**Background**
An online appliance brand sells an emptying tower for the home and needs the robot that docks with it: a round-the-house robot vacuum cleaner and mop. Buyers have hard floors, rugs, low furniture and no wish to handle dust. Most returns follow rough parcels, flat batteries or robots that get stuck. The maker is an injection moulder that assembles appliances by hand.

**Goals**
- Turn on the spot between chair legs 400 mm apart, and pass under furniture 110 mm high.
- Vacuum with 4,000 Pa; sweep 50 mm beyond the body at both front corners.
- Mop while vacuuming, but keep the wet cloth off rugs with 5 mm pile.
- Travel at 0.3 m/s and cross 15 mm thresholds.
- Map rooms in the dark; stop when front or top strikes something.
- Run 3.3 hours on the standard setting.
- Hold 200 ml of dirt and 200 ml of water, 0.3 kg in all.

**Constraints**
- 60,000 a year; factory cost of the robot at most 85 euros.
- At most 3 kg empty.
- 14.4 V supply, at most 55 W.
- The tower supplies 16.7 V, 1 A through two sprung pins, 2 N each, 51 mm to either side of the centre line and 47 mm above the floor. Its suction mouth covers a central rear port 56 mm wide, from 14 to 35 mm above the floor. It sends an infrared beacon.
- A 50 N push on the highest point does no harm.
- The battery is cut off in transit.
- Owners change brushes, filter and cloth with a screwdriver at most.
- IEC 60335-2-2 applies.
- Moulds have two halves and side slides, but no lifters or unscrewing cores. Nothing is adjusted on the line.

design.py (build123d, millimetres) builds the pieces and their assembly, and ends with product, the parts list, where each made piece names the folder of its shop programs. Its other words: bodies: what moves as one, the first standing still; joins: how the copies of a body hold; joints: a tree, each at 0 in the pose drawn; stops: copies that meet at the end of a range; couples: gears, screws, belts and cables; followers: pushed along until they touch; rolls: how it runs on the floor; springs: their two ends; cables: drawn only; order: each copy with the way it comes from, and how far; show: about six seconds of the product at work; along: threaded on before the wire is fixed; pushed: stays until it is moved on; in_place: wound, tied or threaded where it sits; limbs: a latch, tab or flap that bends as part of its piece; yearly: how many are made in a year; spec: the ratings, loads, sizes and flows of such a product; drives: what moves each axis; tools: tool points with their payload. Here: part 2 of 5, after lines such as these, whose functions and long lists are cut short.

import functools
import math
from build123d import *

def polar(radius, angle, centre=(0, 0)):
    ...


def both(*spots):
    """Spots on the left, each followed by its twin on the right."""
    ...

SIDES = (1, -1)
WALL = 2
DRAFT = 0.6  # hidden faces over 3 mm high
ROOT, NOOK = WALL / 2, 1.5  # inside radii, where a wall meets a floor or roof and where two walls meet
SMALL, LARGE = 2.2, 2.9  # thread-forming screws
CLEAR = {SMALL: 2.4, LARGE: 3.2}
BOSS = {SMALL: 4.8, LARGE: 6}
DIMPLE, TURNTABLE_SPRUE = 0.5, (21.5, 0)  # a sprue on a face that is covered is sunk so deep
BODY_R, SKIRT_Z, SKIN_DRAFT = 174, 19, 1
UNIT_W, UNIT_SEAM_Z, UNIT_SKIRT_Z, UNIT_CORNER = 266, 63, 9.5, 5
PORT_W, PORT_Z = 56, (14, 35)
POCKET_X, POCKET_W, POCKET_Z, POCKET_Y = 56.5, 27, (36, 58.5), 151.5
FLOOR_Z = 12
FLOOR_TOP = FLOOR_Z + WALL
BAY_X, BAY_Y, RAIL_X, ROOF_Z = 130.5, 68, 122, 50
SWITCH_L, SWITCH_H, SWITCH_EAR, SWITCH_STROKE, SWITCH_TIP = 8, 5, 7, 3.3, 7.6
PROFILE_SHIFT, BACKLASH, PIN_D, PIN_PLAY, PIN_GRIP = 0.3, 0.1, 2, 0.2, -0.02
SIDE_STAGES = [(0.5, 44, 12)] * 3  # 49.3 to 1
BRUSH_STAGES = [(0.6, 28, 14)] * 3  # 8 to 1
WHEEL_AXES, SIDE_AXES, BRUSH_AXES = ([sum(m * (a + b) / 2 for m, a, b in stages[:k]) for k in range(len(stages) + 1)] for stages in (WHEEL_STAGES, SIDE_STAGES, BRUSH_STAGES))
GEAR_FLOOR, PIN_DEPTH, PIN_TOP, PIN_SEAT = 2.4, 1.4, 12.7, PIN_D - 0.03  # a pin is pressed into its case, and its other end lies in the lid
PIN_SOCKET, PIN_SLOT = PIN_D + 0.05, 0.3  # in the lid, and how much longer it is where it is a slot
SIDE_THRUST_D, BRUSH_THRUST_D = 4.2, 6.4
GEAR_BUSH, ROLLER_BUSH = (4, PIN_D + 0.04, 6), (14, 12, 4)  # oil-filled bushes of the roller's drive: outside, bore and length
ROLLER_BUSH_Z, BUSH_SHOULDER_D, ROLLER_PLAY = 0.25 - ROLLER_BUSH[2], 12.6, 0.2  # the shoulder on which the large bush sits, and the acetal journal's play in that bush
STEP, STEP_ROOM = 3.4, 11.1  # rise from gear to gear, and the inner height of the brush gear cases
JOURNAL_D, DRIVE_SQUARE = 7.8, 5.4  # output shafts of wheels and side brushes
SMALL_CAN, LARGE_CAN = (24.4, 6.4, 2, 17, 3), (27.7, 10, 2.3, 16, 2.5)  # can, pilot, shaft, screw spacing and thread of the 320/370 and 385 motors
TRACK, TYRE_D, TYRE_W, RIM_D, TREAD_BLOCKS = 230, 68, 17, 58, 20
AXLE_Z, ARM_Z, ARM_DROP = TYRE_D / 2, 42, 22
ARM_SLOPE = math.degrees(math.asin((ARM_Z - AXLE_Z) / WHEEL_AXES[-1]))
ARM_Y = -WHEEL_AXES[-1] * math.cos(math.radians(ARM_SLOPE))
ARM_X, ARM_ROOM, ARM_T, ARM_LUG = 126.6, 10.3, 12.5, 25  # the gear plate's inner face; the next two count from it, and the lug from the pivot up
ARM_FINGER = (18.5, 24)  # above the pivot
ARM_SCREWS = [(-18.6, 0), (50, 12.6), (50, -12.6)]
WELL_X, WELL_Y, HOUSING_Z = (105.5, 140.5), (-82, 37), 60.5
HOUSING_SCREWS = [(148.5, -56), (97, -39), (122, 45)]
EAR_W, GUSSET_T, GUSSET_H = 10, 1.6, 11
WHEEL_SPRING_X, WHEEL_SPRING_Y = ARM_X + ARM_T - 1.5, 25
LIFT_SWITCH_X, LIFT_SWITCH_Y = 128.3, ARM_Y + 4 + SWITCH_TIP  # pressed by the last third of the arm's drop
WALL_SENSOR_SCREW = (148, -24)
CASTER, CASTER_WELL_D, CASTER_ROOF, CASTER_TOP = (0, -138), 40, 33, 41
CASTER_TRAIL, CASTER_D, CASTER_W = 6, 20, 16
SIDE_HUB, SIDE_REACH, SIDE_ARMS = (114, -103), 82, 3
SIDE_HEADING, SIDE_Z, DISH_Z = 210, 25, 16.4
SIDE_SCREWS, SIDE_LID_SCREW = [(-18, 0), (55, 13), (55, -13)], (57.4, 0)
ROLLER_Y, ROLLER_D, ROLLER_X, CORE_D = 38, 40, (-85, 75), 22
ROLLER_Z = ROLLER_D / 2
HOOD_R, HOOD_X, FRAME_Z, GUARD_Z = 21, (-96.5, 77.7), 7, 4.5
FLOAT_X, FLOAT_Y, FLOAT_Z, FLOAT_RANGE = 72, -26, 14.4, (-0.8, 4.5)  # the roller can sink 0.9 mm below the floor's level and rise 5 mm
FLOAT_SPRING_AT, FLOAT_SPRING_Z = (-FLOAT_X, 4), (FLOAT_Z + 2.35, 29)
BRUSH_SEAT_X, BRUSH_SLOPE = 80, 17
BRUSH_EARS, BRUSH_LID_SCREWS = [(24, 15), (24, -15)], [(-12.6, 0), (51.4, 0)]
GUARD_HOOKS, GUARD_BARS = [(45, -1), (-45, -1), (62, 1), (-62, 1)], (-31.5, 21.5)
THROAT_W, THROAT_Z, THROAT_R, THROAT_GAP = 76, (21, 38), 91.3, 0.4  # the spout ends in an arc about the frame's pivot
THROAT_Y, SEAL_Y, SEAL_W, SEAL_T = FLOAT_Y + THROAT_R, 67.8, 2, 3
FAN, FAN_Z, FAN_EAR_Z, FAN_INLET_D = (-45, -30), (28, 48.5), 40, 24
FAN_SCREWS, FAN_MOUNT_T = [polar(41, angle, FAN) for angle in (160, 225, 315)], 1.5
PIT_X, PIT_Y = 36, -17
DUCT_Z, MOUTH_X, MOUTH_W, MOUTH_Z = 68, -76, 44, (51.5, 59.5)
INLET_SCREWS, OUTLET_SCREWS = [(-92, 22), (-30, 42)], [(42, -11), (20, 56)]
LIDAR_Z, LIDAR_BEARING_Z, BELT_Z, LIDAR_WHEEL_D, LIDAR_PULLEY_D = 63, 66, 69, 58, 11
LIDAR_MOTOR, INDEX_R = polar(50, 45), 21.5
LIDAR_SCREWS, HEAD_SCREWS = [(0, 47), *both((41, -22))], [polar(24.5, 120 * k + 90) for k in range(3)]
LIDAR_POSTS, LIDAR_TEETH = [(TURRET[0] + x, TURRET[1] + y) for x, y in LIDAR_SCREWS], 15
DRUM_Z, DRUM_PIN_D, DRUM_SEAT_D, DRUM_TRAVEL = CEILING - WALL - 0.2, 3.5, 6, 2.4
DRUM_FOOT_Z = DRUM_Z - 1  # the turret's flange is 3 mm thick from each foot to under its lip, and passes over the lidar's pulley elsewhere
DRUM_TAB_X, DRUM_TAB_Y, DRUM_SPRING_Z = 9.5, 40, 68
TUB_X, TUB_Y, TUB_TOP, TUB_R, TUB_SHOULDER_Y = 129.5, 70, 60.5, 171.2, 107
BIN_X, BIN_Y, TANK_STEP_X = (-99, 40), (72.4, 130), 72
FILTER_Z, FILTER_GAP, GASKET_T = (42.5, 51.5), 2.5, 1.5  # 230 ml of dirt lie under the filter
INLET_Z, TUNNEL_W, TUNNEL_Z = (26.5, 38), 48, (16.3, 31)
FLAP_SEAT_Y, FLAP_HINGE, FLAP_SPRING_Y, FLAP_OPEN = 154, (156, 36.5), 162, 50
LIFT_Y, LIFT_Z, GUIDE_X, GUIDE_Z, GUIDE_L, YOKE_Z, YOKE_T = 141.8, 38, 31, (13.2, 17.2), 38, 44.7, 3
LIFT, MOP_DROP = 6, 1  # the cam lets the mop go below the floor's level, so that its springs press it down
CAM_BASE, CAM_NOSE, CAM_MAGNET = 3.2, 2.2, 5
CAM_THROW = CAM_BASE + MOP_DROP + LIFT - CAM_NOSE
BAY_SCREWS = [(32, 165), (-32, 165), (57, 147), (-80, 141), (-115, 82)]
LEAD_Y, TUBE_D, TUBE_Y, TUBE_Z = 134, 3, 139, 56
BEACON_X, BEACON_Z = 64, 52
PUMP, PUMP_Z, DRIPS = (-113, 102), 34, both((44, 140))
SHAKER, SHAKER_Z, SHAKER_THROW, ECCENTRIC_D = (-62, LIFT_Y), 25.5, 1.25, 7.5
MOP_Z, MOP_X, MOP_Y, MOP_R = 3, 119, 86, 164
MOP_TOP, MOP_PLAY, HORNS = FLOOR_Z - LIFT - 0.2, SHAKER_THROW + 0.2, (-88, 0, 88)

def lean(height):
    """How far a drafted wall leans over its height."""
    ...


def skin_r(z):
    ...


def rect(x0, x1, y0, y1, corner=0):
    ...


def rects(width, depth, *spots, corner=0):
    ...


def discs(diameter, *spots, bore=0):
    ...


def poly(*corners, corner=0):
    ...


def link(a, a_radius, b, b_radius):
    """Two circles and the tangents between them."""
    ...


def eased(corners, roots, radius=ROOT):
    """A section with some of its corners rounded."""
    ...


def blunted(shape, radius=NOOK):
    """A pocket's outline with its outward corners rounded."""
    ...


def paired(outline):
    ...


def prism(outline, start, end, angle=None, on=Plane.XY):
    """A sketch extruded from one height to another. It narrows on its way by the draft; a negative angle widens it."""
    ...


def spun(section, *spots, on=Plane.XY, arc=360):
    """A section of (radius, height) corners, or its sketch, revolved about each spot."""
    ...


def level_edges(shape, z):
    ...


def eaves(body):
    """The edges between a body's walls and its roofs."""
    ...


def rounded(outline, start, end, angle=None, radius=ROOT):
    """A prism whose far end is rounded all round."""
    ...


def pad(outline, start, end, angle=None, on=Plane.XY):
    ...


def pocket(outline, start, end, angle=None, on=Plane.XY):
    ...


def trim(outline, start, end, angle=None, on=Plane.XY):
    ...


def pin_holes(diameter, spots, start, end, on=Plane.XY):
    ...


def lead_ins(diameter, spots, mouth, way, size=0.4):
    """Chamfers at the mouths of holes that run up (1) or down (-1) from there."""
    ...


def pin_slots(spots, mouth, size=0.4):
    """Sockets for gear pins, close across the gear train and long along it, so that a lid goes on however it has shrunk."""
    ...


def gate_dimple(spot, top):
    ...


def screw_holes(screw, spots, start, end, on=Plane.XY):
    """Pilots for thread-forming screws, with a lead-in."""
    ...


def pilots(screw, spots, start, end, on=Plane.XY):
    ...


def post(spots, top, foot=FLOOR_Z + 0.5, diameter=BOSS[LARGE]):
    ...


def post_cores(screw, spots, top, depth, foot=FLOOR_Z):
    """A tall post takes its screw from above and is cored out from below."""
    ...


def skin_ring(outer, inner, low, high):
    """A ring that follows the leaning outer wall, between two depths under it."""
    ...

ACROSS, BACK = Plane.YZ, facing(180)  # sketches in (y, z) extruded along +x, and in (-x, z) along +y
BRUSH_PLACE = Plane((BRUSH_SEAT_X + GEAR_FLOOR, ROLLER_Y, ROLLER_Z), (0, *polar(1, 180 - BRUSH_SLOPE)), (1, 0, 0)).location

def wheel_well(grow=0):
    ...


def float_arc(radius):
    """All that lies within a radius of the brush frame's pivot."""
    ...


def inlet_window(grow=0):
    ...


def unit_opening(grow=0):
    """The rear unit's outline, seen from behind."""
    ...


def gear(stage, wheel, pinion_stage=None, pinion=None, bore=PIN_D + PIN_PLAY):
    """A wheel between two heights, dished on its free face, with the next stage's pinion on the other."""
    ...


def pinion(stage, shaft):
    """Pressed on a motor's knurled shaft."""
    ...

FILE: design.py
def make_side_output_gear():
    with BuildPart() as part:
        add(gear(SIDE_STAGES[0], (0.4, STEP + 0.5)))
        add(spun([(0, -8.6), (JOURNAL_D / 2 - 0.3, -8.6), (JOURNAL_D / 2 - lean(8.8), -8.3), (JOURNAL_D / 2, 0.5), (0, 0.5)]))
        pad(rects(DRIVE_SQUARE, DRIVE_SQUARE, corner=0.6), -8.6, -13.2)
        pilots(SMALL, [(0, 0)], -13.2, -2)
        pin_holes(PIN_D + PIN_PLAY, [(0, 0)], -0.6, 5)
        lead_ins(PIN_D + PIN_PLAY, [(0, 0)], STEP + 0.5, -1, 0.3)
    return part.part


def make_brush_pinion():
    return pinion(BRUSH_STAGES[0], LARGE_CAN[2])


def make_brush_gear():
    """A bronze bush is pressed into it."""
    return gear(BRUSH_STAGES[0], (STEP + 0.9, 2 * STEP + 0.5), BRUSH_STAGES[0], (0.4, STEP + 0.9), GEAR_BUSH[0] - 0.06)


def make_brush_output_gear():
    """Its square socket takes the roller's peg."""
    journal_r = (ROLLER_BUSH[1] - ROLLER_PLAY) / 2
    with BuildPart() as part:
        add(gear(BRUSH_STAGES[0], (0.4, STEP + 0.5)))
        add(spun([(0, -4.6), (5.6, -4.6), (journal_r - 0.04, -4.3), (journal_r, 0.5), (0, 0.5)]))
        pocket(rects(6.5, 6.5, corner=0.5), -4.6, -0.4)
        pin_holes(PIN_D + PIN_PLAY, [(0, 0)], 0.6, 5)
        lead_ins(PIN_D + PIN_PLAY, [(0, 0)], STEP + 0.5, -1, 0.3)
    return part.part


def on_line(*distances):
    return [(x, 0) for x in distances]


def motor_holes(can, at, low, high):
    """The pilot and the two screws of a can motor."""
    pin_holes(can[1] + 0.1, [(at, 0)], low, high)
    pin_holes(can[4] + 0.3, [(at, side * can[3] / 2) for side in SIDES], low, high)


# Wheel modules


def arm_outline(grow=0):
    return link((0, 0), 15.8 + grow, (WHEEL_AXES[1], 0), 15.8 + grow) + link((WHEEL_AXES[1], 0), 15.8 + grow, (WHEEL_AXES[-1], 0), 12.4 + grow)


@functools.cache
def make_left_wheel_arm():
    """The gear case is the swing arm. Its lug takes the spring, and the finger on it trips the lift switch when the wheel hangs."""
    pivot, pins = (WHEEL_AXES[-1], 0), on_line(*WHEEL_AXES[1:-1])
    eye = polar(ARM_LUG, ARM_SLOPE - 90, pivot)
    with BuildPart() as arm:
        pad(arm_outline(2.1) + discs(5.6, ARM_SCREWS[0]), ARM_T, 0)
        pad(link(pivot, 3.6, eye, 3.6), ARM_T - 3, ARM_T)
        pad(Pos(*pivot) * rect(*ARM_FINGER, 1.6, 3.4).rotate(Axis.Z, ARM_SLOPE - 90), ARM_T - 2.9, LIFT_SWITCH_X - ARM_X - 1.3)
        pocket(arm_outline() - discs(4.8, *ARM_SCREWS[1:]), 0, ARM_ROOM)
        pad(discs(4.6, *pins), ARM_ROOM + 0.1, ARM_ROOM - 0.3)
        pad(discs(4.6, *pins), ARM_T - 0.1, ARM_T + 1.1)
        add(spun([(0, ARM_T - 0.1), (6, ARM_T - 0.1), (6, ARM_T + 1.1), (4, ARM_T + 1.1), (4, ARM_T + 4.1), (3.6, ARM_T + 4.5), (0, ARM_T + 4.5)], pivot))
        pocket(discs(4.4, pivot), ARM_T + 4.5, ARM_T - 0.4)
        pin_holes(PIN_SOCKET, pins[1:2], 5, PIN_TOP)
        lead_ins(PIN_SOCKET, pins[1:2], ARM_ROOM - 0.3, 1, 0.6)
        pin_slots(pins[::2], ARM_ROOM - 0.3, 0.5)
        pin_holes(6, [(0, 0)], 5, ARM_T + 1)
        lead_ins(6, [(0, 0)], ARM_ROOM, 1, 0.3)
        pin_holes(2.6, [eye], ARM_T - 4, ARM_T + 1)
        pilots(SMALL, ARM_SCREWS, 0, ARM_ROOM)
    return arm.part


def make_right_wheel_arm():
    with BuildPart() as arm:
        add(make_left_wheel_arm())
        mirror(about=Plane.XZ, mode=Mode.REPLACE)
    return arm.part


def make_wheel_gear_plate():
    """Closes the arm. Its sleeve holds the motor and is the arm's inner pivot."""
    pivot, pins, shoulder = (WHEEL_AXES[-1], 0), on_line(*WHEEL_AXES[1:-1]), WELL_X[0] + 0.3 - ARM_X
    with BuildPart() as plate:
        pad(arm_outline(2.5) + discs(6, ARM_SCREWS[0]), 0, -GEAR_FLOOR, 1)
        add(spun([(12.4, -2), (14.7, -2), (14.5, shoulder), (13.97, shoulder), (13.93, shoulder - 3), (13.6, shoulder - 3.4), (12.65, shoulder - 3.4)], pivot))
        pad(discs(14.8), -2, -6)
        pad(discs(4.6, *pins), -0.1, 0.3)
        pad(discs(24.5, pivot, bore=22.1) & rect(pivot[0] + 6, 90, -20, 20), -0.1, 1.5)
        add(spun([(0, 1), (5.55, 1), (5.5, -3.2), (5.47, -3.3), (5.47, -6), (0, -6)]), mode=Mode.SUBTRACT)
        pin_holes(PIN_SEAT, pins, 1, -PIN_DEPTH)
        lead_ins(PIN_SEAT, pins, 0.3, -1, 0.3)
        pin_holes(CLEAR[SMALL], ARM_SCREWS, -3, 1)
        motor_holes(SMALL_CAN, pivot[0], -3, 1)
    return plate.part


def housing_body(grow):
    """Low over the gear case, arched over the tyre."""
    with BuildPart() as arch:
        pad(discs(TYRE_D + 3.4 + 2 * grow, (0, AXLE_Z)), 95, 135, 0, ACROSS)
        trim(rect(90, TRACK / 2 + TYRE_W / 2 + 1.4 + grow, -50, 50), HOUSING_Z - 5, 75)
    with BuildPart() as body:
        pad(rect(90, 150, -90, 50), ARM_Z - 2, HOUSING_Z - WALL + grow, 0)
        add(arch.part)
        trim(wheel_well(grow), ARM_Z - (0 if grow else 1), 75)
        fillet(eaves(body.part), ROOT)
    return body.part


def housing_ear():
    """Reaches along +x from its screw to the wall, between two gussets."""
    reach = 8.4
    with BuildPart() as ear:
        pad(rect(-4, reach, -EAR_W / 2, EAR_W / 2, 1), 0, GUSSET_H + WALL)
        trim(poly((-5, -1), (reach + 1, -1), (reach + 1, GUSSET_H + WALL - 0.5), (6, GUSSET_H + WALL - 0.5), (-5, WALL + 0.5)), -EAR_W, EAR_W, 0, Plane.XZ)
        pocket(rect(-6, reach + 1, GUSSET_T - EAR_W / 2, EAR_W / 2 - GUSSET_T), WALL, GUSSET_H + WALL, -DRAFT)
    return ear.part


@functools.cache
def housing_blank():
    lug_slot = rect(WHEEL_SPRING_X - 2.2, WHEEL_SPRING_X + 1.9, ARM_Y - 3.9, ARM_Y + 11.45, 0.5) + rect(LIFT_SWITCH_X - 1.8, WHEEL_SPRING_X, ARM_Y - 3.9, ARM_Y + 7.2)
    switch_screw, (x, y) = (LIFT_SWITCH_X - SWITCH_EAR, LIFT_SWITCH_Y), WALL_SENSOR_SCREW
    with BuildPart() as housing:
        add(housing_body(WALL))
        add([Location((*spot, ARM_Z), turn) * housing_ear() for spot, turn in zip(HOUSING_SCREWS, (180, 0, 270))])
        pad(link((x, y), 3.4, (WELL_X[1], y), 3.4), ARM_Z, ARM_Z + WALL)
        pad(discs(BOSS[SMALL], (x, y)), ARM_Z + 0.1, ARM_Z - 5)
        pad(rects(3, 7.2, (WHEEL_SPRING_X, WHEEL_SPRING_Y + 3.6)), HOUSING_Z - 1, ARM_Z + ARM_LUG + 3.6)
        add(housing_body(0), mode=Mode.SUBTRACT)
        # the stop on which the robot's weight rests, and the boss of the lift switch
        pad(rect(ARM_X + 3, ARM_X + 11, 0.4, 3.9), HOUSING_Z - 1, AXLE_Z + 17.9)
        pad(discs(BOSS[SMALL], switch_screw), HOUSING_Z - 1, HOUSING_Z - 4.8)
        pocket(lug_slot, HOUSING_Z - 2.5, HOUSING_Z + 0.5)
        add([prism(discs(d, (ARM_Y, ARM_Z)), x - 3, x + 3, 0, ACROSS) for d, x in zip((28.2, 8.3), WELL_X)], mode=Mode.SUBTRACT)
        pin_holes(CLEAR[LARGE], HOUSING_SCREWS, ARM_Z - 1, ARM_Z + 3)
        pilots(SMALL, [switch_screw], HOUSING_Z, HOUSING_Z - 6)
        pilots(SMALL, [WALL_SENSOR_SCREW], ARM_Z + WALL, ARM_Z - 6)
    return housing.part


def spring_eye():
    return prism(discs(2.6, (WHEEL_SPRING_Y + 3.6, ARM_Z + ARM_LUG)), WHEEL_SPRING_X + 4, WHEEL_SPRING_X - 2.5, 0, ACROSS)


def make_left_wheel_housing():
    with BuildPart() as housing:
        add(housing_blank())
        add(spring_eye(), mode=Mode.SUBTRACT)
    return housing.part


def make_right_wheel_housing():
    with BuildPart() as housing:
        add(make_left_wheel_housing())
        mirror(about=Plane.YZ, mode=Mode.REPLACE)
    return housing.part


TYRE_Z = TRACK / 2 - ARM_X  # the wheel's middle, from the gear plate


def make_wheel_hub():
    """Its rim reaches over the bush and keeps hair out."""
    r, face, lip = RIM_D / 2, TYRE_Z - TYRE_W / 2, TYRE_Z + TYRE_W / 2
    roots = [(r - 1.9, face + WALL), (5.4, face + WALL)]
    with BuildPart() as hub:
        add(spun(eased([(1.6, -15), (3.6, -15), (3.7, face), (r - lean(TYRE_W), face), (r, lip), (r - 1.6, lip), *roots, (5.2, -6.7), (1.6, -6.7)], roots)))
        add([prism(rects(22.6, 1.3, (16.3, 0)).rotate(Axis.Z, 60 * k), face + 1, -9) for k in range(6)])
        pocket(rects(DRIVE_SQUARE + 0.1, DRIVE_SQUARE + 0.1, corner=0.5), -6.4, -13)
    return hub.part


def make_tyre():
    """Two staggered rows of blocks beside a middle rib."""
    r, half = TYRE_D / 2, TYRE_W / 2
    with BuildPart() as tyre:
        add(spun([(RIM_D / 2 - lean(TYRE_W), -half), (r - 1.2, -half), (r - 0.1, -half + 1.2), (r, 0), (r - 0.1, half - 1.2), (r - 1.2, half), (RIM_D / 2, half)]))
        for side in SIDES:
            with BuildSketch() as grooves:
                with PolarLocations(r, TREAD_BLOCKS, 90 / TREAD_BLOCKS * side):
                    Rectangle(4, 4.2)
            pocket(grooves.sketch, side * (half + 1), side * 0.9, 1)
    return tyre.part


# Caster


def caster_axle_hole(side):
    return prism(discs(2.94, (CASTER_TRAIL, CASTER_D / 2)), side * 7, side * 14, 0, ACROSS)


def caster_fork_blank():
    r, top = CASTER_WELL_D / 2 - 1, CASTER_ROOF - WALL - 0.1
    with BuildPart() as fork:
        add(spun([(1.97, top), (5, top), (5.5, top - 2.5), (r - 2, top - 2.5), (r - 0.3, top - 4), (r, 13.5), (r - 1.6, 13.5), (r - 2, top - 4.5), (1.97, top - 4.5)]))
        pad(rects(2.6, 12, *both((CASTER_W / 2 + 1.5, CASTER_TRAIL))), top - 4, 6.5)
    return fork.part


def make_caster_fork():
    with BuildPart() as fork:
        add(caster_fork_blank())
        add([caster_axle_hole(side) for side in SIDES], mode=Mode.SUBTRACT)
    return fork.part


def make_caster_roller():
    r, half = CASTER_D / 2, CASTER_W / 2
    with BuildSketch() as section:
        with BuildLine():
            ThreePointArc((r - 2.4, -half + 0.5), (r - 0.6, -half / 2), (r, -0.5))
            Line((r, -0.5), (r, 0.5))
            ThreePointArc((r, 0.5), (r - 0.6, half / 2), (r - 2.4, half - 0.5))
            Polyline((r - 2.4, half - 0.5), (r - 3.8, half - 0.5), (r - 4, 1), (3.4, 1), (3.2, half), (1.6, half), (1.6, -half), (3.2, -half), (3.4, -1), (r - 4, -1), (r - 3.8, -half + 0.5), (r - 2.4, -half + 0.5))
        make_face()
    with BuildPart() as roller:
        add(spun(section.sketch))
    return roller.part


STEM_Z = CASTER_ROOF - WALL - 4.6
STEM_D, STEM_L, STEM_GROOVE = 4, 17, CASTER_TOP + 0.2 - STEM_Z
STEM_PROFILE = [(0, -1.5), (3.2, -1.5), (3.5, -1.2), (3.5, 0), (STEM_D / 2, 0), (STEM_D / 2, STEM_L - 0.4), (STEM_D / 2 - 0.4, STEM_L), (0, STEM_L)]
CLIP_GROOVE = (3.2, 0.7)  # DIN 6799


def make_caster_stem():
    with BuildPart() as stem:
        add(spun(STEM_PROFILE))
        pocket(discs(5, bore=CLIP_GROOVE[0]), STEM_GROOVE, STEM_GROOVE + CLIP_GROOVE[1])
    return stem.part


# Side brushes


def case_outline(axes, radius):
    return link((0, 0), radius, (axes[-1], 0), radius)


def gear_seats(axes, thrust):
    """In a brush gear case: a thrust face under each compound gear, and the holes that their pins are pressed into."""
    pad(discs(thrust, (axes[1], 0)), -0.1, 0.2)
    pad(discs(thrust, (axes[2], 0)), -0.1, STEP + 0.2)
    pin_holes(PIN_SEAT, on_line(*axes[1:3]), 5, -PIN_DEPTH)
    for x, mouth in ((axes[1], 0.2), (axes[2], STEP + 0.2)):
        lead_ins(PIN_SEAT, [(x, 0)], mouth, -1, 0.3)


def gear_lid(axes, thrust, radius, ears, screws, screw):
    with BuildPart() as lid:
        pad(case_outline(axes, radius + 1.8) + ears, STEP_ROOM, STEP_ROOM + 2.6)
        pad(discs(2 * radius - 0.2, (0, 0), bore=2 * radius - 2.6) & rect(-20, -4, -20, 20), STEP_ROOM + 0.1, STEP_ROOM - 1.5)
        pad(discs(thrust), STEP_ROOM + 0.1, STEP + 0.7)
        pad(discs(thrust, (axes[1], 0)), STEP_ROOM + 0.1, 2 * STEP + 0.7)
        pad(discs(thrust, (axes[2], 0)), STEP_ROOM + 0.1, STEP_ROOM - 0.2)
        for x, mouth in ((axes[0], STEP + 0.7), (axes[2], STEP_ROOM - 0.2)):
            pin_holes(PIN_SOCKET, [(x, 0)], 0, PIN_TOP)
            lead_ins(PIN_SOCKET, [(x, 0)], mouth, 1, 0.5)
        pin_slots(on_line(axes[1]), 2 * STEP + 0.7)
        pin_holes(CLEAR[screw], screws, STEP_ROOM - 1, STEP_ROOM + 3)
    return lid.part


def side_ears():
    return link(SIDE_SCREWS[0], 3.6, (-10, 0), 5) + link(SIDE_SCREWS[1], 3.6, (SIDE_AXES[-1] + 6, 6), 5) + link(SIDE_SCREWS[2], 3.6, (SIDE_AXES[-1] + 6, -6), 5)


def make_side_gear_case():
    with BuildPart() as case:
        add(rounded(case_outline(SIDE_AXES, 14), STEP_ROOM, -GEAR_FLOOR, radius=ROOT + 1.8))
        pad(discs(5.4, SIDE_LID_SCREW), STEP_ROOM, 2)
        pad(side_ears(), STEP_ROOM - WALL, STEP_ROOM)
        add(rounded(case_outline(SIDE_AXES, 12.2), STEP_ROOM, 0), mode=Mode.SUBTRACT)
        pad(discs(11.7), -2, DISH_Z + 0.3 - SIDE_Z)
        fillet(level_edges(case, -GEAR_FLOOR).sort_by_distance((0, 0, -GEAR_FLOOR))[0], ROOT)
        pad(discs(11), -0.1, 0.25)
        gear_seats(SIDE_AXES, SIDE_THRUST_D)
        pocket(discs(JOURNAL_D + 0.2), 1, -10)
        pin_holes(CLEAR[LARGE], SIDE_SCREWS, 8, 12)
        pilots(SMALL, [SIDE_LID_SCREW], STEP_ROOM, 3.5)
    return case.part


def make_side_gear_lid():
    with BuildPart() as lid:
        add(gear_lid(SIDE_AXES, SIDE_THRUST_D, 12.2, side_ears() + discs(5.4, SIDE_LID_SCREW), SIDE_SCREWS, LARGE))
        pin_holes(CLEAR[SMALL], [SIDE_LID_SCREW], STEP_ROOM - 1, STEP_ROOM + 3)
        motor_holes(SMALL_CAN, SIDE_AXES[-1], STEP_ROOM - 1, STEP_ROOM + 3)
    return lid.part


def swept(path, width, height):
    """A lens-shaped section along a path of (radius, height) corners."""
    with BuildLine(Plane.XZ) as line:
        FilletPolyline(*path, radius=14) if len(path) > 2 else Line(*path)
    with BuildSketch(Plane(line.line @ 0, (0, 1, 0), line.line % 0)) as section:
        with BuildLine():
            for side in SIDES:
                ThreePointArc((-width / 2, 0), (0, side * height / 2), (width / 2, 0))
        make_face()
    with BuildPart() as body:
        sweep(section.sketch, line.line)
    return body.part


TUFT_PATH = [(29, 10.9), (37, 8.5), (64, 1.5), (SIDE_REACH, 1.2)]


@functools.cache
def make_bristle_tuft():
    """Drawn as the floor bends it; free, it runs straight on and ends 4 mm lower."""
    return swept([TUFT_PATH[0], *TUFT_PATH[2:]], 3.2, 2.4)


def side_brush_blank():
    with BuildPart() as brush:
        add(spun([(1.2, 10), (2.6, 10), (2.7, 8.2), (5, 8.2), (11.6, 11), (12, 13), (11.6, 15.6), (1.2, 15.6)]))
        arm = swept([(8, 13.2), (21, 13.05), (38, 8.5)], 5.2, 4.2)
        add([arm.rotate(Axis.Z, 360 / SIDE_ARMS * k) for k in range(SIDE_ARMS)])
        pocket(discs(19, bore=10), 15.7, 13.2, 2)
        pocket(rects(DRIVE_SQUARE + 0.1, DRIVE_SQUARE + 0.1, corner=0.5), 16.4, SIDE_Z - 13.2)
    return brush.part


def make_side_brush():
    """A hub with three soft arms, moulded round the bristles."""
    with BuildPart() as brush:
        add(side_brush_blank())
        add([make_bristle_tuft().rotate(Axis.Z, 360 / SIDE_ARMS * k) for k in range(SIDE_ARMS)], mode=Mode.SUBTRACT)
    return brush.part


# Main brush


def brush_ears():
    return [tuple((BRUSH_PLACE * Pos(*spot)).position)[1:] for spot in BRUSH_EARS]


def hood(grow, low):
    """The tunnel over the roller, from end wall to end wall."""
    r, flare = HOOD_R + grow, 0.012 * (ROLLER_Z - low)
    with BuildSketch() as section:
        with BuildLine():
            ThreePointArc((ROLLER_Y - r, ROLLER_Z), (ROLLER_Y, ROLLER_Z + r), (ROLLER_Y + r, ROLLER_Z))
            Polyline((ROLLER_Y + r, ROLLER_Z), (ROLLER_Y + r + flare, low), (ROLLER_Y - r - flare, low), (ROLLER_Y - r, ROLLER_Z))
        make_face()
    with BuildPart() as tunnel:
        pad(section.sketch, -110, 110, 0, ACROSS)
        trim(rect(HOOD_X[0] - grow - 0.2, HOOD_X[1] + 1.8 * grow, 0, 80), low, 50)
        if not grow:
            fillet([edge for end in tunnel.faces().filter_by(Axis.X, tolerance=1) for edge in end.edges() if edge.center().Z > low + 1], ROOT)
    return tunnel.part


@functools.cache
def brush_frame_blank():
    outer, (upper_ear, lower_ear) = HOOD_R + 1.9, sorted(brush_ears(), key=lambda ear: -ear[1])
    catches = rects(10, 3, *[(x, ROLLER_Y + way * (outer - 0.5)) for x, way in GUARD_HOOKS])
    spout = rect(-THROAT_W / 2 - WALL, THROAT_W / 2 + WALL, ROLLER_Y + 5, THROAT_Y + 0.6)
    lug = rect(BRUSH_SEAT_X - 5.6, BRUSH_SEAT_X + 0.7, lower_ear[0] - 2.8, ROLLER_Y - HOOD_R)
    with BuildPart() as frame:
        add(hood(1.8, FLOAT_Z))
        pad(spout, FLOAT_Z, THROAT_Z[1] + WALL)
        pad(lug, FLOAT_Z, FLOAT_Z + 3.5)
        pad(rect(BRUSH_SEAT_X - 6.6, BRUSH_SEAT_X + 0.9, upper_ear[0] - 2.7, upper_ear[0] + 2.9), FLOAT_Z + 1, upper_ear[1] + 2.6)
        pad(rect(HOOD_X[0] - 2, HOOD_X[1] + 3.24, ROLLER_Y - outer + 0.033, ROLLER_Y + outer - 0.033) + catches + lug, FLOAT_Z, FRAME_Z)
        add(hood(0, FRAME_Z - 1), mode=Mode.SUBTRACT)
        pocket(rect(-THROAT_W / 2, THROAT_W / 2, ROLLER_Y + outer + 0.6, THROAT_Y - 1.8), FLOAT_Z - 0.1, THROAT_Z[0] - WALL)
        # the arms on which it floats, and the slot of the roller's cap
        for side in SIDES:
            x = side * FLOAT_X
            pad(link((FLOAT_Y, FLOAT_Z), 2.35, (ROLLER_Y - HOOD_R - 3, FLOAT_Z), 2.35) + rect(5, ROLLER_Y - HOOD_R - 0.8, FLOAT_Z - 2.35, FLOAT_Z + 2.35), x - 3, x + 3, 0, ACROSS)
            pad(discs(4.4, (FLOAT_Y, FLOAT_Z)), x - 6.6, x + 6.6, 0, ACROSS)
            pocket(rect(x - 1.4, x + 1.4, FLOAT_Y + 4, ROLLER_Y - outer - 1.5), FLOAT_Z - 2.5, FLOAT_Z + 0.5)
        pad(discs(4, FLOAT_SPRING_AT), FLOAT_SPRING_Z[0] - 0.5, FLOAT_SPRING_Z[0] + 2)
        pocket(link((ROLLER_Y, 0), 5.9, (ROLLER_Y, ROLLER_Z), 5.6), HOOD_X[0] - 4, HOOD_X[0] + 1, 0, ACROSS)
    return frame.part


def throat():
    face = prism(rects(THROAT_W + 10, 32, (0, 28)), THROAT_Y - 5, THROAT_Y + 3, 0, BACK) - float_arc(THROAT_R)
    return prism(rect(-THROAT_W / 2, THROAT_W / 2, *THROAT_Z, 3), THROAT_Y + 1, ROLLER_Y + 6, DRAFT, BACK) + face


def gear_case_seat():
    """The flat face, the pilot and the screw holes for the gear case, and cores in the two lugs."""
    upper_ear, lower_ear = sorted(brush_ears(), key=lambda ear: -ear[1])
    with BuildPart() as seat:
        pad(rect(4, 64, FRAME_Z - 1, 46), BRUSH_SEAT_X, BRUSH_SEAT_X + 3, on=ACROSS)
        pad(discs(ROLLER_BUSH[0] + 3.6, (ROLLER_Y, ROLLER_Z)), BRUSH_SEAT_X, BRUSH_SEAT_X - 3, on=ACROSS)
        add(screw_holes(SMALL, brush_ears(), BRUSH_SEAT_X, BRUSH_SEAT_X - 5, ACROSS))
        pad(rects(2, 6.6, (lower_ear[0] + 3.6, lower_ear[1])) + rects(2, 4, (upper_ear[0] - 0.2, upper_ear[1] - 4.8)), BRUSH_SEAT_X, BRUSH_SEAT_X - 3.4, on=ACROSS)
    return seat.part


def make_brush_frame():
    with BuildPart() as frame:
        add(brush_frame_blank())
        add([throat(), gear_case_seat()], mode=Mode.SUBTRACT)
    return frame.part


def make_throat_seal():
    """A narrow frame of soft foam between the chassis and the bin."""
    with BuildPart() as seal:
        pad(inlet_window(SEAL_W) - inlet_window(), 0, SEAL_T, 0)
    return seal.part


def lid_screw_ears():
    return discs(5.6, *BRUSH_LID_SCREWS)


def make_brush_gear_case():
    with BuildPart() as case:
        pad(case_outline(BRUSH_AXES, 11.7) + link((BRUSH_AXES[-1] - 0.5, 0), 13, (BRUSH_AXES[-1], 0), 13) + lid_screw_ears(), -GEAR_FLOOR, STEP_ROOM)
        pad(link(BRUSH_EARS[0], 3, BRUSH_EARS[1], 3), -GEAR_FLOOR, -0.4)
        pocket(case_outline(BRUSH_AXES, 9.8) + discs(22, (BRUSH_AXES[-1], 0)), STEP_ROOM, 0)
        pad(discs(ROLLER_BUSH[0] + 3.4), -2, -4.6)
        gear_seats(BRUSH_AXES, BRUSH_THRUST_D)
        pin_holes(ROLLER_BUSH[0] - 0.08, [(0, 0)], ROLLER_BUSH_Z, 1)
        pin_holes(BUSH_SHOULDER_D, [(0, 0)], -6, 1)
        lead_ins(ROLLER_BUSH[0] - 0.08, [(0, 0)], 0, -1)
        motor_holes(LARGE_CAN, BRUSH_AXES[-1], -3, 1)
        pin_holes(CLEAR[SMALL], BRUSH_EARS, -3, 1)
        pilots(SMALL, BRUSH_LID_SCREWS, STEP_ROOM, -0.5)
    return case.part


def make_brush_gear_lid():
    with BuildPart() as lid:
        add(gear_lid(BRUSH_AXES, BRUSH_THRUST_D, 9.8, discs(25.8, (BRUSH_AXES[-1], 0)) + lid_screw_ears(), BRUSH_LID_SCREWS, SMALL))
        pocket(discs(5, (BRUSH_AXES[-1], 0)), STEP_ROOM - 0.1, STEP_ROOM + 1)
    return lid.part


CAP_X = ROLLER_X[0] - 2.3  # the face of the roller's cap


def guard_hook_width(x):
    return prism(rects(8, 60, (x, ROLLER_Y)), FRAME_Z - 2, ROLLER_Z, 1)

def make_brush_guard():
    """Clips under the frame, and pulls off over the 45 degree backs of its hooks. Cheeks beside the frame's catches hold it endwise, so that its saddle keeps the roller's peg in its socket."""
    outer = HOOD_R + 1.9
    with BuildPart() as guard:
        pad(poly((ROLLER_Y - outer - 3.6, FRAME_Z), (ROLLER_Y - outer - 3.6, FRAME_Z - 1), (ROLLER_Y - outer + 1, GUARD_Z), (ROLLER_Y + outer + 3.6, GUARD_Z), (ROLLER_Y + outer + 3.6, FRAME_Z)), HOOD_X[0] - 2, BRUSH_SEAT_X - 0.5, 0, ACROSS)
        pocket(rect(ROLLER_X[0] - 1, ROLLER_X[1] + 1, ROLLER_Y - 16, ROLLER_Y + 17, 1) - rects(2.2, 40, *[(x, ROLLER_Y) for x in GUARD_BARS]), GUARD_Z - 0.2, FRAME_Z + 0.2)
        pad(rects(2.2, 20, (CAP_X - 3.3, ROLLER_Y)), FRAME_Z - 1, ROLLER_Z - 1)
        pin_holes(11.2, [(ROLLER_Y, ROLLER_Z)], CAP_X - 6, CAP_X, ACROSS)
        for x, way in GUARD_HOOKS:
            hook = [(1.2, FRAME_Z - 1), (2.4, FRAME_Z - 1), (2.2, FLOAT_Z + 3.4), (1.4, FLOAT_Z + 3.4), (0.4, FLOAT_Z + 0.9), (0.4, FLOAT_Z + 0.6), (1.1, FLOAT_Z - 0.1)]
            add(prism(poly(*[(ROLLER_Y + way * (outer + out), z) for out, z in hook]), x - 5, x + 5, 0, ACROSS) & guard_hook_width(x))
            pocket(rect(x - 4.6, x + 4.6, ROLLER_Y + way * (outer - 0.6), ROLLER_Y + way * (outer + 1.25)), GUARD_Z - 0.1, FRAME_Z + 0.3)
            beside = lambda gap: x + math.copysign(5 + gap, x)
            cheek = poly((beside(0.1), FRAME_Z - 1), (beside(2.3), FRAME_Z - 1), (beside(2.1), FRAME_Z + 5), (beside(1.1), FRAME_Z + 5), (beside(0.2), FRAME_Z + 3.4))
            add(prism(cheek, 0, -80, 0, Plane.XZ) & prism(rect(-80, 80, ROLLER_Y + way * (outer + 0.15), ROLLER_Y + way * (outer + 3)), FRAME_Z - 2, ROLLER_Z))
    return guard.part


def make_guard_lip():
    """A rubber wiper behind the mouth, notched for the guard's bars."""
    with BuildPart() as lip:
        pad(rect(ROLLER_X[0] + 0.5, ROLLER_X[1] - 0.5, 0.5, FRAME_Z, 0.5) - rects(3, 6, *[(x, FRAME_Z + 0.2) for x in GUARD_BARS]), 0, 1)
    return lip.part


ROLLER_L, VEE = ROLLER_X[1] - ROLLER_X[0], 3  # blades and bristles stand in a flat vee, in degrees
BLADE_T, BLADE_ROOT, BAND_SPOTS, BLADE_BAND = 1.6, 1.8, (-76, 0, 76), (5, 1.2)
TUFT_D, TUFT_PITCH, TUFT_DEPTH = 2.2, 6, 2.4


def vee(thickness):
    rise = math.tan(math.radians(VEE)) * ROLLER_L / 4
    corners = [(-ROLLER_L / 2 - 1, -rise), (0, rise), (ROLLER_L / 2 + 1, -rise)]
    return poly(*[(x, y - thickness / 2) for x, y in corners], *[(x, y + thickness / 2) for x, y in corners[::-1]])


def tuft_spots():
    """Along the vee, clear of the blades' bands and the guard's bars."""
    slope, middle = math.tan(math.radians(VEE)), sum(ROLLER_X) / 2
    along = [side * (k + 0.75) * TUFT_PITCH for side in SIDES for k in range(12)]
    return [(x, slope * (ROLLER_L / 4 - abs(x))) for x in along if min(abs(x + middle - bar) for bar in GUARD_BARS) > 3.8]


def blade_bands():
    (width, depth), r = BLADE_BAND, CORE_D / 2
    return [spun([(r, x - width / 2), (r, x + width / 2), (r - depth, x + width / 2 - depth), (r - depth, x - width / 2 + depth)], on=ACROSS) for x in BAND_SPOTS]


@functools.cache
def roller_core_blank():
    with BuildPart() as core:
        pad(discs(CORE_D), -ROLLER_L / 2 - 0.5, ROLLER_L / 2 + 0.5, 0, ACROSS)
        for side in SIDES:
            pocket(vee(BLADE_T).rotate(Axis.Z, 90 - side * 90), side * (CORE_D / 2 - BLADE_ROOT), side * (CORE_D / 2 + 0.5))
        add(blade_bands(), mode=Mode.SUBTRACT)
    return core.part


def core_bore(side):
    return prism(discs(15.4), side * ROLLER_L / 2, side * 1, DRAFT, ACROSS) + prism(discs(CORE_D + 4), side * ROLLER_L / 2, side * (ROLLER_L / 2 + 3), 0, ACROSS)


def tuft_roots(top):
    r, floor = TUFT_D / 2, CORE_D / 2 - TUFT_DEPTH
    return spun([(0, floor - 0.2), (r, floor + 0.2), (r, top), (0, top)], *tuft_spots())


def tuft_holes(side):
    return tuft_roots(CORE_D).rotate(Axis.X, -90 * side)


def make_roller_core():
    """Grooved for the blades and their bands, with the holes of two rows of tufts."""
    with BuildPart() as core:
        add(roller_core_blank())
        add([cut(side) for cut in (core_bore, tuft_holes) for side in SIDES], mode=Mode.SUBTRACT)
    return core.part


def bar_notches():
    middle = sum(ROLLER_X) / 2
    return rects(5, 20, *[(x - middle, 22) for x in GUARD_BARS], corner=1)


def make_roller_blade():
    """Two vees, notched to pass the guard's bars. They are moulded onto the core, and three bands round it tie them together."""
    with BuildPart() as vane:
        pad(vee(BLADE_T), CORE_D / 2 - BLADE_ROOT, CORE_D / 2)
        pad(vee(BLADE_T), CORE_D / 2, ROLLER_Z - 0.45, 1)
        trim(rects(ROLLER_L - 0.6, 20), 0, ROLLER_Z)
        pocket(bar_notches(), -10, 10, 0, Plane.XZ)
    with BuildPart() as blades:
        add(blade_bands())
        add([vane.part.rotate(Axis.X, turn) for turn in (0, 180)])
    return blades.part


def make_bristle_row():
    """Each tuft is driven into its hole round a wire staple; above the core they spread into one row."""
    with BuildPart() as row:
        pad(vee(2.4), 5, ROLLER_Z + 1, 0)
        trim(discs(ROLLER_D - 0.1, bore=CORE_D + 0.04), -ROLLER_L / 2 + 0.5, ROLLER_L / 2 - 0.5, 0, ACROSS)
        pocket(bar_notches(), -10, 10, 0, Plane.XZ)
        add(tuft_roots(CORE_D / 2 + 1))
    return row.part


def roller_end():
    return spun([(0, 0), (5.7, 0), (5.8, -7), (7.2, -7), (7.55, -6.6), (7.66, 0), (CORE_D / 2 + 1, 0), (CORE_D / 2 + 1, 2), (0, 2)])


def make_roller_drive_end():
    with BuildPart() as end:
        add(roller_end())
        pad(rects(6.2, 6.2, corner=0.8), 2, 6.2, 1)
        pocket(discs(3), 0, 4.5)
    return end.part


SNAP_D, SNAP_HEAD_D, SNAP_Z, SNAP_W, SNAP_SLOT = 3.6, 4.4, (6.4, 10.9), 2.4, 1.7  # the neck of the split pin that keeps the roller's cap with about 6 N


def idle_end_blank():
    with BuildPart() as end:
        add(roller_end())
        add(spun([(0, 2), (2.9, 2), (2.9 - lean(7), SNAP_Z[0] - 0.4), (2.5, SNAP_Z[0]), (SNAP_HEAD_D / 2, SNAP_Z[0]), (SNAP_HEAD_D / 2, SNAP_Z[1] + 0.8), (SNAP_D / 2 - 0.3, SNAP_Z[1] + 2.3), (0, SNAP_Z[1] + 2.3)]))
        pocket(rects(SNAP_SLOT, 8) + rects(8, 3, *[(0, side * (SNAP_W + 3) / 2) for side in SIDES]), SNAP_Z[0], SNAP_Z[1] + 3, -DRAFT)
        pocket(discs(2.8), 0, 4.8)
    return end.part


def idle_end_neck(side):
    r, head = SNAP_D / 2, SNAP_HEAD_D / 2
    return spun([(r, SNAP_Z[0]), (5, SNAP_Z[0]), (5, SNAP_Z[1] + 0.5), (head + 0.1, SNAP_Z[1] + 0.5), (r, SNAP_Z[1])]) & prism(rect(0, side * 6, -6, 6), 0, 20, 0)


def make_roller_idle_end():
    with BuildPart() as end:
        add(idle_end_blank())
        add([idle_end_neck(side) for side in SIDES], mode=Mode.SUBTRACT)
    return end.part


def make_roller_cap():
    """Its web snaps over the split pin of the idle end and runs in its neck; it pulls off for cleaning."""
    web, bore = [z - (ROLLER_X[0] - CAP_X) for z in (SNAP_Z[1] - 1.4, SNAP_Z[1] - 0.1)], SNAP_D / 2 + 0.1
    with BuildPart() as cap:
        add(spun([(3.3, 0), (9, 0), (9, 2), (5.5, 2), (5.4, 10.8), (5, 11.2), (3, 11.2), (2.9, web[1]), (bore, web[1]), (bore, web[0] + 0.3), (bore + 0.3, web[0]), (3 - lean(web[0]), web[0]), (3, 0.3)]))
    return cap.part


# Air ducts


def inlet_outline(grow):
    x0, x1 = MOUTH_X - MOUTH_W / 2 - grow, MOUTH_X + MOUTH_W / 2 + grow
    with BuildSketch() as outline:
        add(link(FAN, 16 + grow, (MOUTH_X + 3, 40), 17 + grow) + poly((x0, 80), (x0, 43 - grow / 2), (x0 + 15, 27 - grow / 2), (x1 + 2, 22), (x1, 50), (x1, 80)))
        fillet(outline.vertices().filter_by_position(Axis.Y, 20, 60), 8)
    return outline.sketch


def duct_ears(screws, roots, outline, foot):
    """Hollow ears that sit over the bosses of the chassis."""
    ears = lambda radius: Sketch() + [link(screw, radius, root, radius) for screw, root in zip(screws, roots)]
    pad(ears(4.3), foot, ROOF_Z + 7)
    pocket(ears(2.8) - outline, foot - 0.5, ROOF_Z + 5)
    pin_holes(CLEAR[SMALL], screws, ROOF_Z, DUCT_Z)


def make_inlet_floor():
    with BuildPart() as floor:
        pad(inlet_outline(2.4) & rect(-120, 0, -80, SEAL_Y), ROOF_Z, MOUTH_Z[0])
        pad(discs(44, FAN), ROOF_Z, MOUTH_Z[0])
        pad((inlet_outline(-0.1) - inlet_outline(-1.2)) & rect(-120, 0, -80, BAY_Y - 4), MOUTH_Z[0] - 0.1, MOUTH_Z[0] + 1)
        pin_holes(FAN_INLET_D + 1, [FAN], ROOF_Z - 1, MOUTH_Z[0] + 1)
    return floor.part


def inlet_body(grow, foot):
    """High over the fan, and low at the mouth."""
    with BuildPart() as body:
        add(rounded(inlet_outline(grow), foot, DUCT_Z - 1.8 + grow, radius=ROOT + grow))
        trim(poly((-80, ROOF_Z), (85, ROOF_Z), (85, MOUTH_Z[1] + grow), (60 + grow / 3, MOUTH_Z[1] + grow), (46 + grow / 3, DUCT_Z - 0.7 + grow), (-80, DUCT_Z - 0.7 + grow)), -120, 0, 0, ACROSS)
    return body.part


def make_inlet_duct():
    """Leads the clean air from the rear unit to the eye of the fan."""
    with BuildPart() as duct:
        add(inlet_body(1.8, MOUTH_Z[0]))
        duct_ears(INLET_SCREWS, [(MOUTH_X, 26), (MOUTH_X + 22, 36)], inlet_outline(1.8), MOUTH_Z[0])
        add(inlet_body(0, MOUTH_Z[0] - 0.5), mode=Mode.SUBTRACT)
        pocket(rect(-120, 0, SEAL_Y, 100), ROOF_Z, DUCT_Z + 1, -DRAFT)
    return duct.part


def make_outlet_duct():
    """Takes the fan's air over the brush well to the left flank."""
    outline = lambda grow: poly((2.4 - grow, PIT_Y - grow), (PIT_X - 2 + grow, PIT_Y - grow), (PIT_X - 2 + grow, 14 - grow / 2), (80 + grow / 3, 41 - grow), (120, 41 - grow), (120, 64 + grow), (44 - grow / 2, 64 + grow), (2.4 - grow, 26 + grow / 2), corner=3 + grow)
    with BuildPart() as duct:
        add(rounded(outline(1.8), ROOF_Z, DUCT_Z, 3, ROOT + 1.8))
        duct_ears(OUTLET_SCREWS, [(30, OUTLET_SCREWS[0][1]), (30, 46)], outline(1.8), ROOF_Z)
        add(rounded(outline(0), ROOF_Z - 0.5, DUCT_Z - 1.8, 3), mode=Mode.SUBTRACT)
        pocket(rect(102.5, 130, 0, 80), ROOF_Z - 1, DUCT_Z + 1, -DRAFT)
    return duct.part


def make_fan_seal():
    with BuildPart() as seal:
        pad(discs(42, bore=FAN_INLET_D + 2), 0, 2)
    return seal.part


def make_fan_mount():
    with BuildPart() as mount:
        pad(discs(9, bore=5), 0, FAN_MOUNT_T)
    return mount.part


def make_battery_pad():
    with BuildPart() as cushion:
        pad(rects(30, 18, corner=2), 0, 2)
    return cushion.part


# Lidar


def make_lidar_base():
    """Stands on three posts of the chassis. The turret rests on the same three feet, so that a load on it passes the bearing by."""
    top, switch_screw = LIDAR_Z + 1.8, (DRUM_TAB_X + SWITCH_EAR, DRUM_TAB_Y + SWITCH_TIP)
    seat = DRUM_TAB_Y + BUMPER_SPRING[4]
    trough = lambda half, end, start: rect(-DRUM_TAB_X - half, half - DRUM_TAB_X, start, end)
    outline = discs(68) + link((0, 0), 12, LIDAR_MOTOR, 13.5) + [link((0, 0), 12, spot, 5.4) for spot in LIDAR_SCREWS] + rect(-DRUM_TAB_X, 20, 20, 53, 2) + trough(5.4, seat + 2.4, 20)
    with BuildPart() as base:
        pad(outline, LIDAR_Z, top)
        add(spun([(8, top), (11.8, top), (11.6, LIDAR_BEARING_Z), (9.96, LIDAR_BEARING_Z), (9.88, LIDAR_BEARING_Z + 6.5), (9.6, LIDAR_BEARING_Z + 7), (8.2, LIDAR_BEARING_Z + 7)]))
        pad(discs(66, bore=63.4) - link((0, 0), 30, polar(40, 45), 22), top, top + 3, 1)
        add(post(LIDAR_SCREWS, DRUM_FOOT_Z, top, DRUM_SEAT_D + 3.6))
        pad(trough(5, seat + WALL, DRUM_TAB_Y + DRUM_TRAVEL + 0.4), top, DRUM_FOOT_Z - 0.6)
        add(rounded(trough(3.37, seat + 0.07, DRUM_TAB_Y), DRUM_Z, top, radius=0.8), mode=Mode.SUBTRACT)
        pad(discs(BOSS[SMALL], switch_screw), LIDAR_Z, LIDAR_Z - 3)
        pocket(discs(DRUM_SEAT_D + 0.06, *LIDAR_SCREWS), DRUM_FOOT_Z, top)
        pilots(SMALL, [switch_screw], top, LIDAR_Z - 4)
        pin_holes(CLEAR[SMALL], LIDAR_SCREWS, LIDAR_Z - 1, top + 1)
        pin_holes(9, [(0, 0)], LIDAR_Z - 1, top + 1)
        pin_holes(2.6, [(-INDEX_R, 0)], LIDAR_Z - 1, top + 1)
        pin_holes(SMALL_CAN[1] + 0.1, [LIDAR_MOTOR], LIDAR_Z - 1, top + 1)
        pin_holes(2.3, lidar_motor_screws(), LIDAR_Z - 1, top + 1)
    return base.part


def lidar_motor_screws():
    return [polar(SMALL_CAN[3] / 2, 45 + side * 90, LIDAR_MOTOR) for side in SIDES]


def make_lidar_turntable():
    """Its crowned rim is the large pulley; the teeth under it give the angle, counted from the one that is half as wide."""
    r, low, top = LIDAR_WHEEL_D / 2, LIDAR_BEARING_Z, LIDAR_BEARING_Z + 7
    roots = [(r - 2.2, top), (18, top)]
    with BuildPart() as table:
        add(spun(eased([(14.4, top + WALL), (r - 0.8, top + WALL), (r, BELT_Z + 1.2), (r, BELT_Z - 1.2), (r - 0.3, low), (r - 1.9, low), *roots, (17.8, low), (16.4, low), (16.12, low + 0.4), (16.04, top), (14.4, top)], roots)))
        with BuildSketch() as teeth:
            for k, place in enumerate(PolarLocations(INDEX_R, LIDAR_TEETH, 90 + 180 / LIDAR_TEETH).locations):
                with Locations(place):
                    Rectangle(1.3, 3.6 if k else 1.8)
        pad(teeth.sketch, top + 0.5, top - 4.5)
        pad(discs(4.4, *HEAD_SCREWS), top + 0.5, top - 2.5, 1)
        pilots(SMALL, HEAD_SCREWS, top + WALL, top - 3)
        gate_dimple(TURNTABLE_SPRUE, top + WALL)
    return table.part


PULLEY_H, PULLEY_GROOVE, PULLEY_FLANGE_D, PULLEY_BORE = 4.4, 2.4, 12.6, 1.95


def make_lidar_pulley():
    r, flange, side = LIDAR_PULLEY_D / 2, PULLEY_FLANGE_D / 2, (PULLEY_H - PULLEY_GROOVE) / 2
    with BuildPart() as pulley:
        add(spun([(PULLEY_BORE / 2, 0), (flange, 0), (flange, side), (r, side), (r, PULLEY_H - side), (flange, PULLEY_H - side), (flange, PULLEY_H), (PULLEY_BORE / 2 + 0.3, PULLEY_H), (PULLEY_BORE / 2, PULLEY_H - 0.3)]))
    return pulley.part


def make_lidar_belt():
    """Drawn as fitted; it is bought 8% shorter."""
    with BuildPart() as belt:
        pad(link((0, 0), LIDAR_WHEEL_D / 2 + 0.8, LIDAR_MOTOR, LIDAR_PULLEY_D / 2 + 0.8) - link((0, 0), LIDAR_WHEEL_D / 2, LIDAR_MOTOR, LIDAR_PULLEY_D / 2), BELT_Z - 1, BELT_Z + 1)
    return belt.part


# Rear unit: bin, tank and mop


def bin_outline(grow=0):
    return poly((BIN_X[0] - grow, BIN_Y[0] - grow), (BIN_X[1] + grow, BIN_Y[0] - grow), (BIN_X[1] + grow, BIN_Y[1] + grow), (BIN_X[0] + 12 - grow / 2, BIN_Y[1] + grow), (BIN_X[0] - grow, BIN_Y[1] - 12 + grow / 2), corner=max(1.5 + grow, 0.6))


def tank_outline(grow=0):
    left, front = BIN_X[1] + WALL - grow, BIN_Y[0] - grow
    outline = poly((left, front), (TUB_X - 2.1 + grow, front), (TUB_X - 2.1 + grow, 180), (TANK_STEP_X + WALL - grow, 180), (TANK_STEP_X + WALL - grow, BIN_Y[1] + grow), (left, BIN_Y[1] + grow))
    return blunted(outline & discs(2 * (TUB_R + min(grow, 0.7))), WALL + grow)


def dry_outline(grow=0):
    """The room for pump and mop lift, behind the bin and to its right."""
    right, front, wall = BIN_X[0] - WALL + grow, BIN_Y[0] - grow, BIN_Y[1] + WALL - grow
    return poly((2.1 - TUB_X - grow, front), (right, front), (right, BIN_Y[1] - 11 - grow / 2), (BIN_X[0] + 11 + grow / 2, wall), (TANK_STEP_X + grow, wall), (TANK_STEP_X + grow, 180), (2.1 - TUB_X - grow, 180)) & discs(2 * (TUB_R + min(grow, 0.7)))


def tube_notch(grow=0):
    """A tongue of the tank's cover fills this notch, so that the weld runs on under the suction tube."""
    low = TUBE_Z - 4.4 - grow
    return poly((TUBE_Y - 3.4 - grow, low), (TUBE_Y + 3.4 + grow, low), (TUBE_Y + 6.2 + grow, TUB_TOP + 1), (TUBE_Y - 6.2 - grow, TUB_TOP + 1))


def make_tube_seal():
    """A rubber ring in the tongue of the tank's cover, tight on the suction tube."""
    with BuildPart() as seal:
        pad(discs(TUBE_D + 3.2, bore=TUBE_D - 0.3), 0, WALL)
    return seal.part


def pump_screws():
    return [(PUMP[0], PUMP[1] + side * 10) for side in SIDES]


@functools.cache
def tub_blank():
    guides, top = both((GUIDE_X, LIFT_Y)), UNIT_SEAM_Z
    filter_ribs = rects(1.2, 11, (-75, BIN_Y[0]), (-48, BIN_Y[0]), (-70, BIN_Y[1]), (34, BIN_Y[1])) + rects(11, 1.2, (BIN_X[0], 100), (BIN_X[1], 92), (BIN_X[1], 114))
    horn_wells = lambda grow: rects(6.8 + 2 * grow, MOP_Y + 0.5 - BIN_Y[0] + 2 * grow, *[(x, (MOP_Y + 0.5 + BIN_Y[0]) / 2) for x in HORNS])
    crank_well = lambda grow: rect(SHAKER[0] - 7.8 - grow, SHAKER[0] + 7.8 + grow, BIN_Y[1] + 2.6 - grow, POCKET_Y - 2.8 + grow)
    port_block = rect(-PORT_W / 2 - 1.9, PORT_W / 2 + 1.9, FLAP_SEAT_Y - 2.1, 180)
    pocket_blocks = paired(rect(POCKET_X - POCKET_W / 2 - 1.7, POCKET_X + POCKET_W / 2 + 2.1, POCKET_Y - 2.1, 180) + rect(PORT_W / 2 + 1, BAY_SCREWS[0][0] + 2.8, BAY_SCREWS[0][1] - 2.8, 180))
    with BuildPart() as tub:
        pad((rect(-TUB_X, TUB_X, TUB_Y - 0.7, 190) + rect(-140, 140, TUB_SHOULDER_Y, 190)) & discs(2 * BODY_R - 2), FLOOR_Z, TUB_TOP)
        trim(unit_opening(), BAY_Y, 190, 0, BACK)
        add(spun([(TUB_R + 0.3, UNIT_SKIRT_Z), (skin_r(UNIT_SKIRT_Z) - 0.6, UNIT_SKIRT_Z), (skin_r(FLOOR_Z), FLOOR_Z), (skin_r(top), top), (TUB_R + 0.85, top), (TUB_R + 0.3, FLOOR_Z)]) & prism(unit_opening(), BAY_Y, 190, 0, BACK))
        # bin with its filter, tank and dry bay
        add([rounded(bin_outline(), TUB_TOP, FLOOR_TOP, radius=0.9), rounded(tank_outline(), TUB_TOP, FLOOR_TOP), rounded(blunted(dry_outline() - port_block - pocket_blocks, WALL), TUB_TOP, FLOOR_TOP)], mode=Mode.SUBTRACT)
        add([prism(filter_ribs & bin_outline(1), FILTER_Z[0], FLOOR_Z + 1, -DRAFT),
             prism(horn_wells(WALL), FLOOR_Z + 1, FLOOR_Z + LIFT + 3),
             prism(rect(-TUNNEL_W / 2 - 2.4, TUNNEL_W / 2 + 2.4, BIN_Y[1] + 1, FLAP_SEAT_Y), FLOOR_Z + 1, TUNNEL_Z[1] + WALL)])
        # guides of the mop, cradles of its two motors, drip nozzles and screw posts
        add([post(guides, GUIDE_Z[0] + WALL, FLOOR_Z + 1, 13.6), post(guides, GUIDE_Z[1], FLOOR_Z + 1, 8.8), post(BAY_SCREWS[2:], TUB_TOP, FLOOR_Z + 1, 5.8), post(pump_screws(), PUMP_Z, FLOOR_Z + 1, 5.4), post(DRIPS, FLOOR_TOP + 6, FLOOR_Z + 1, 2.8),
             prism(rect(-0.4, 26.1, LIFT_Y - 7.6, LIFT_Y + 7.6), TUNNEL_Z[1] + 1, LIFT_Z + 2),
             prism(crank_well(WALL), FLOOR_Z + 1, SHAKER_Z), prism(rect(SHAKER[0] - 7.7, SHAKER[0] + 7.7, SHAKER[1] - 6.7, POCKET_Y - 2), SHAKER_Z - 1, SHAKER_Z + 8)])
        add([prism(rect(0.9, 25.1, LIFT_Y - 6.1, LIFT_Y + 6.1), TUNNEL_Z[1] + WALL, LIFT_Z + 3, -DRAFT),
             prism(rect(24, 28, LIFT_Y - 4.8, LIFT_Y + 4.8), LIFT_Z - 3, LIFT_Z + 3, -DRAFT),
             prism(rect(-6, -0.6, LIFT_Y + 5, LIFT_Y + CAM_THROW + CAM_NOSE + 0.6), TUNNEL_Z[1] + 2 * WALL, TUB_TOP + 1, -DRAFT),
             prism(link((LIFT_Y, LIFT_Z), 2.2, (LIFT_Y, LIFT_Z + 8), 2.4), -1, 2, 0, ACROSS),
             prism(rect(-PORT_W / 2 + 1, PORT_W / 2 - 1, FLAP_SEAT_Y, 180) & discs(2 * TUB_R), TUB_TOP, PORT_Z[1] - 3),
             prism(link(FLAP_HINGE, 1.65, (FLAP_HINGE[0], 70), 2), -PORT_W / 2 - 3, PORT_W / 2 + 3, 0, ACROSS),
             rounded(paired(blunted(rect(POCKET_X - POCKET_W / 2, POCKET_X + POCKET_W / 2, POCKET_Y - 0.4, 180) & discs(2 * TUB_R))), FLOOR_Z - 1, POCKET_Z[0] - WALL),
             rounded(horn_wells(0), FLOOR_Z - 1, FLOOR_Z + LIFT + 1),
             rounded(blunted(crank_well(0)), FLOOR_Z - 1, SHAKER_Z - WALL), prism(rects(12.1, 10.1, SHAKER), SHAKER_Z, SHAKER_Z + 9, -DRAFT), prism(discs(4.1, SHAKER), SHAKER_Z - 2.5, SHAKER_Z + 0.5),
             prism(rect(-TUNNEL_W / 2, TUNNEL_W / 2, BIN_Y[1] + WALL, FLAP_SEAT_Y - WALL), FLOOR_Z - 0.5, TUNNEL_Z[0] - WALL),
             prism(discs(9.8, *guides), FLOOR_Z - 1, GUIDE_Z[0]), prism(discs(5.25, *guides), GUIDE_Z[0] - 1, GUIDE_Z[1] + 1, 0),
             prism(discs(1.4, *DRIPS), FLOOR_Z - 1, FLOOR_TOP + 7, 0),
             prism(tube_notch(), TANK_STEP_X - 1, TANK_STEP_X + WALL + 1, 0, ACROSS),
             screw_holes(SMALL, BAY_SCREWS, TUB_TOP, TUB_TOP - 12), prism(discs(3.4, *BAY_SCREWS), TUB_TOP - 13.5, FLOOR_Z - 1, -DRAFT), *post_cores(SMALL, pump_screws(), PUMP_Z, 8)], mode=Mode.SUBTRACT)
    return tub.part


CONTACT_W, CONTACT_TANG, CONTACT_T, CONTACT_X, CONTACT_Y, CONTACT_Z = 6, 3.6, 0.5, 51, 164, (39, 55.5)


def tub_rear_openings():
    """The emptying port with its tunnel, and the pockets of the charging contacts and the beacon receivers."""
    with BuildPart() as openings:
        pad(rect(-PORT_W / 2 + 0.25, PORT_W / 2 - 0.25, PORT_Z[0] + 0.2, PORT_Z[1] - 0.4, 1.5), FLAP_SEAT_Y, 180, -DRAFT, BACK)
        pad(rect(-TUNNEL_W / 2, TUNNEL_W / 2, *TUNNEL_Z, 2), FLAP_SEAT_Y, BIN_Y[1] - 2, on=BACK)
        pad(paired(rect(POCKET_X - POCKET_W / 2, POCKET_X + POCKET_W / 2, *POCKET_Z, 4)), 180, POCKET_Y, on=BACK)
        # a rib locates each contact, whose tangs pass through two slots
        pocket(paired(rect(CONTACT_X - CONTACT_W / 2, CONTACT_X + CONTACT_W / 2, CONTACT_Z[0] + CONTACT_T, CONTACT_Z[1] - CONTACT_T)), POCKET_Y, POCKET_Y + 3, 0, BACK)
        pad(rects(CONTACT_TANG + 0.2, 1.2, *both(*[(CONTACT_X, z) for z in (CONTACT_Z[0] - 0.1, CONTACT_Z[1] + 0.1)])), POCKET_Y, POCKET_Y - 3, 0, BACK)
        pad(discs(5.1, *both((BEACON_X, BEACON_Z))), POCKET_Y, POCKET_Y - 3, 0, BACK)
        add(skin_ring(-8, 0.3, 50, 70) & prism(rect(-76, 76, 57.2, 64), 140, 180, 0, BACK))
    return openings.part
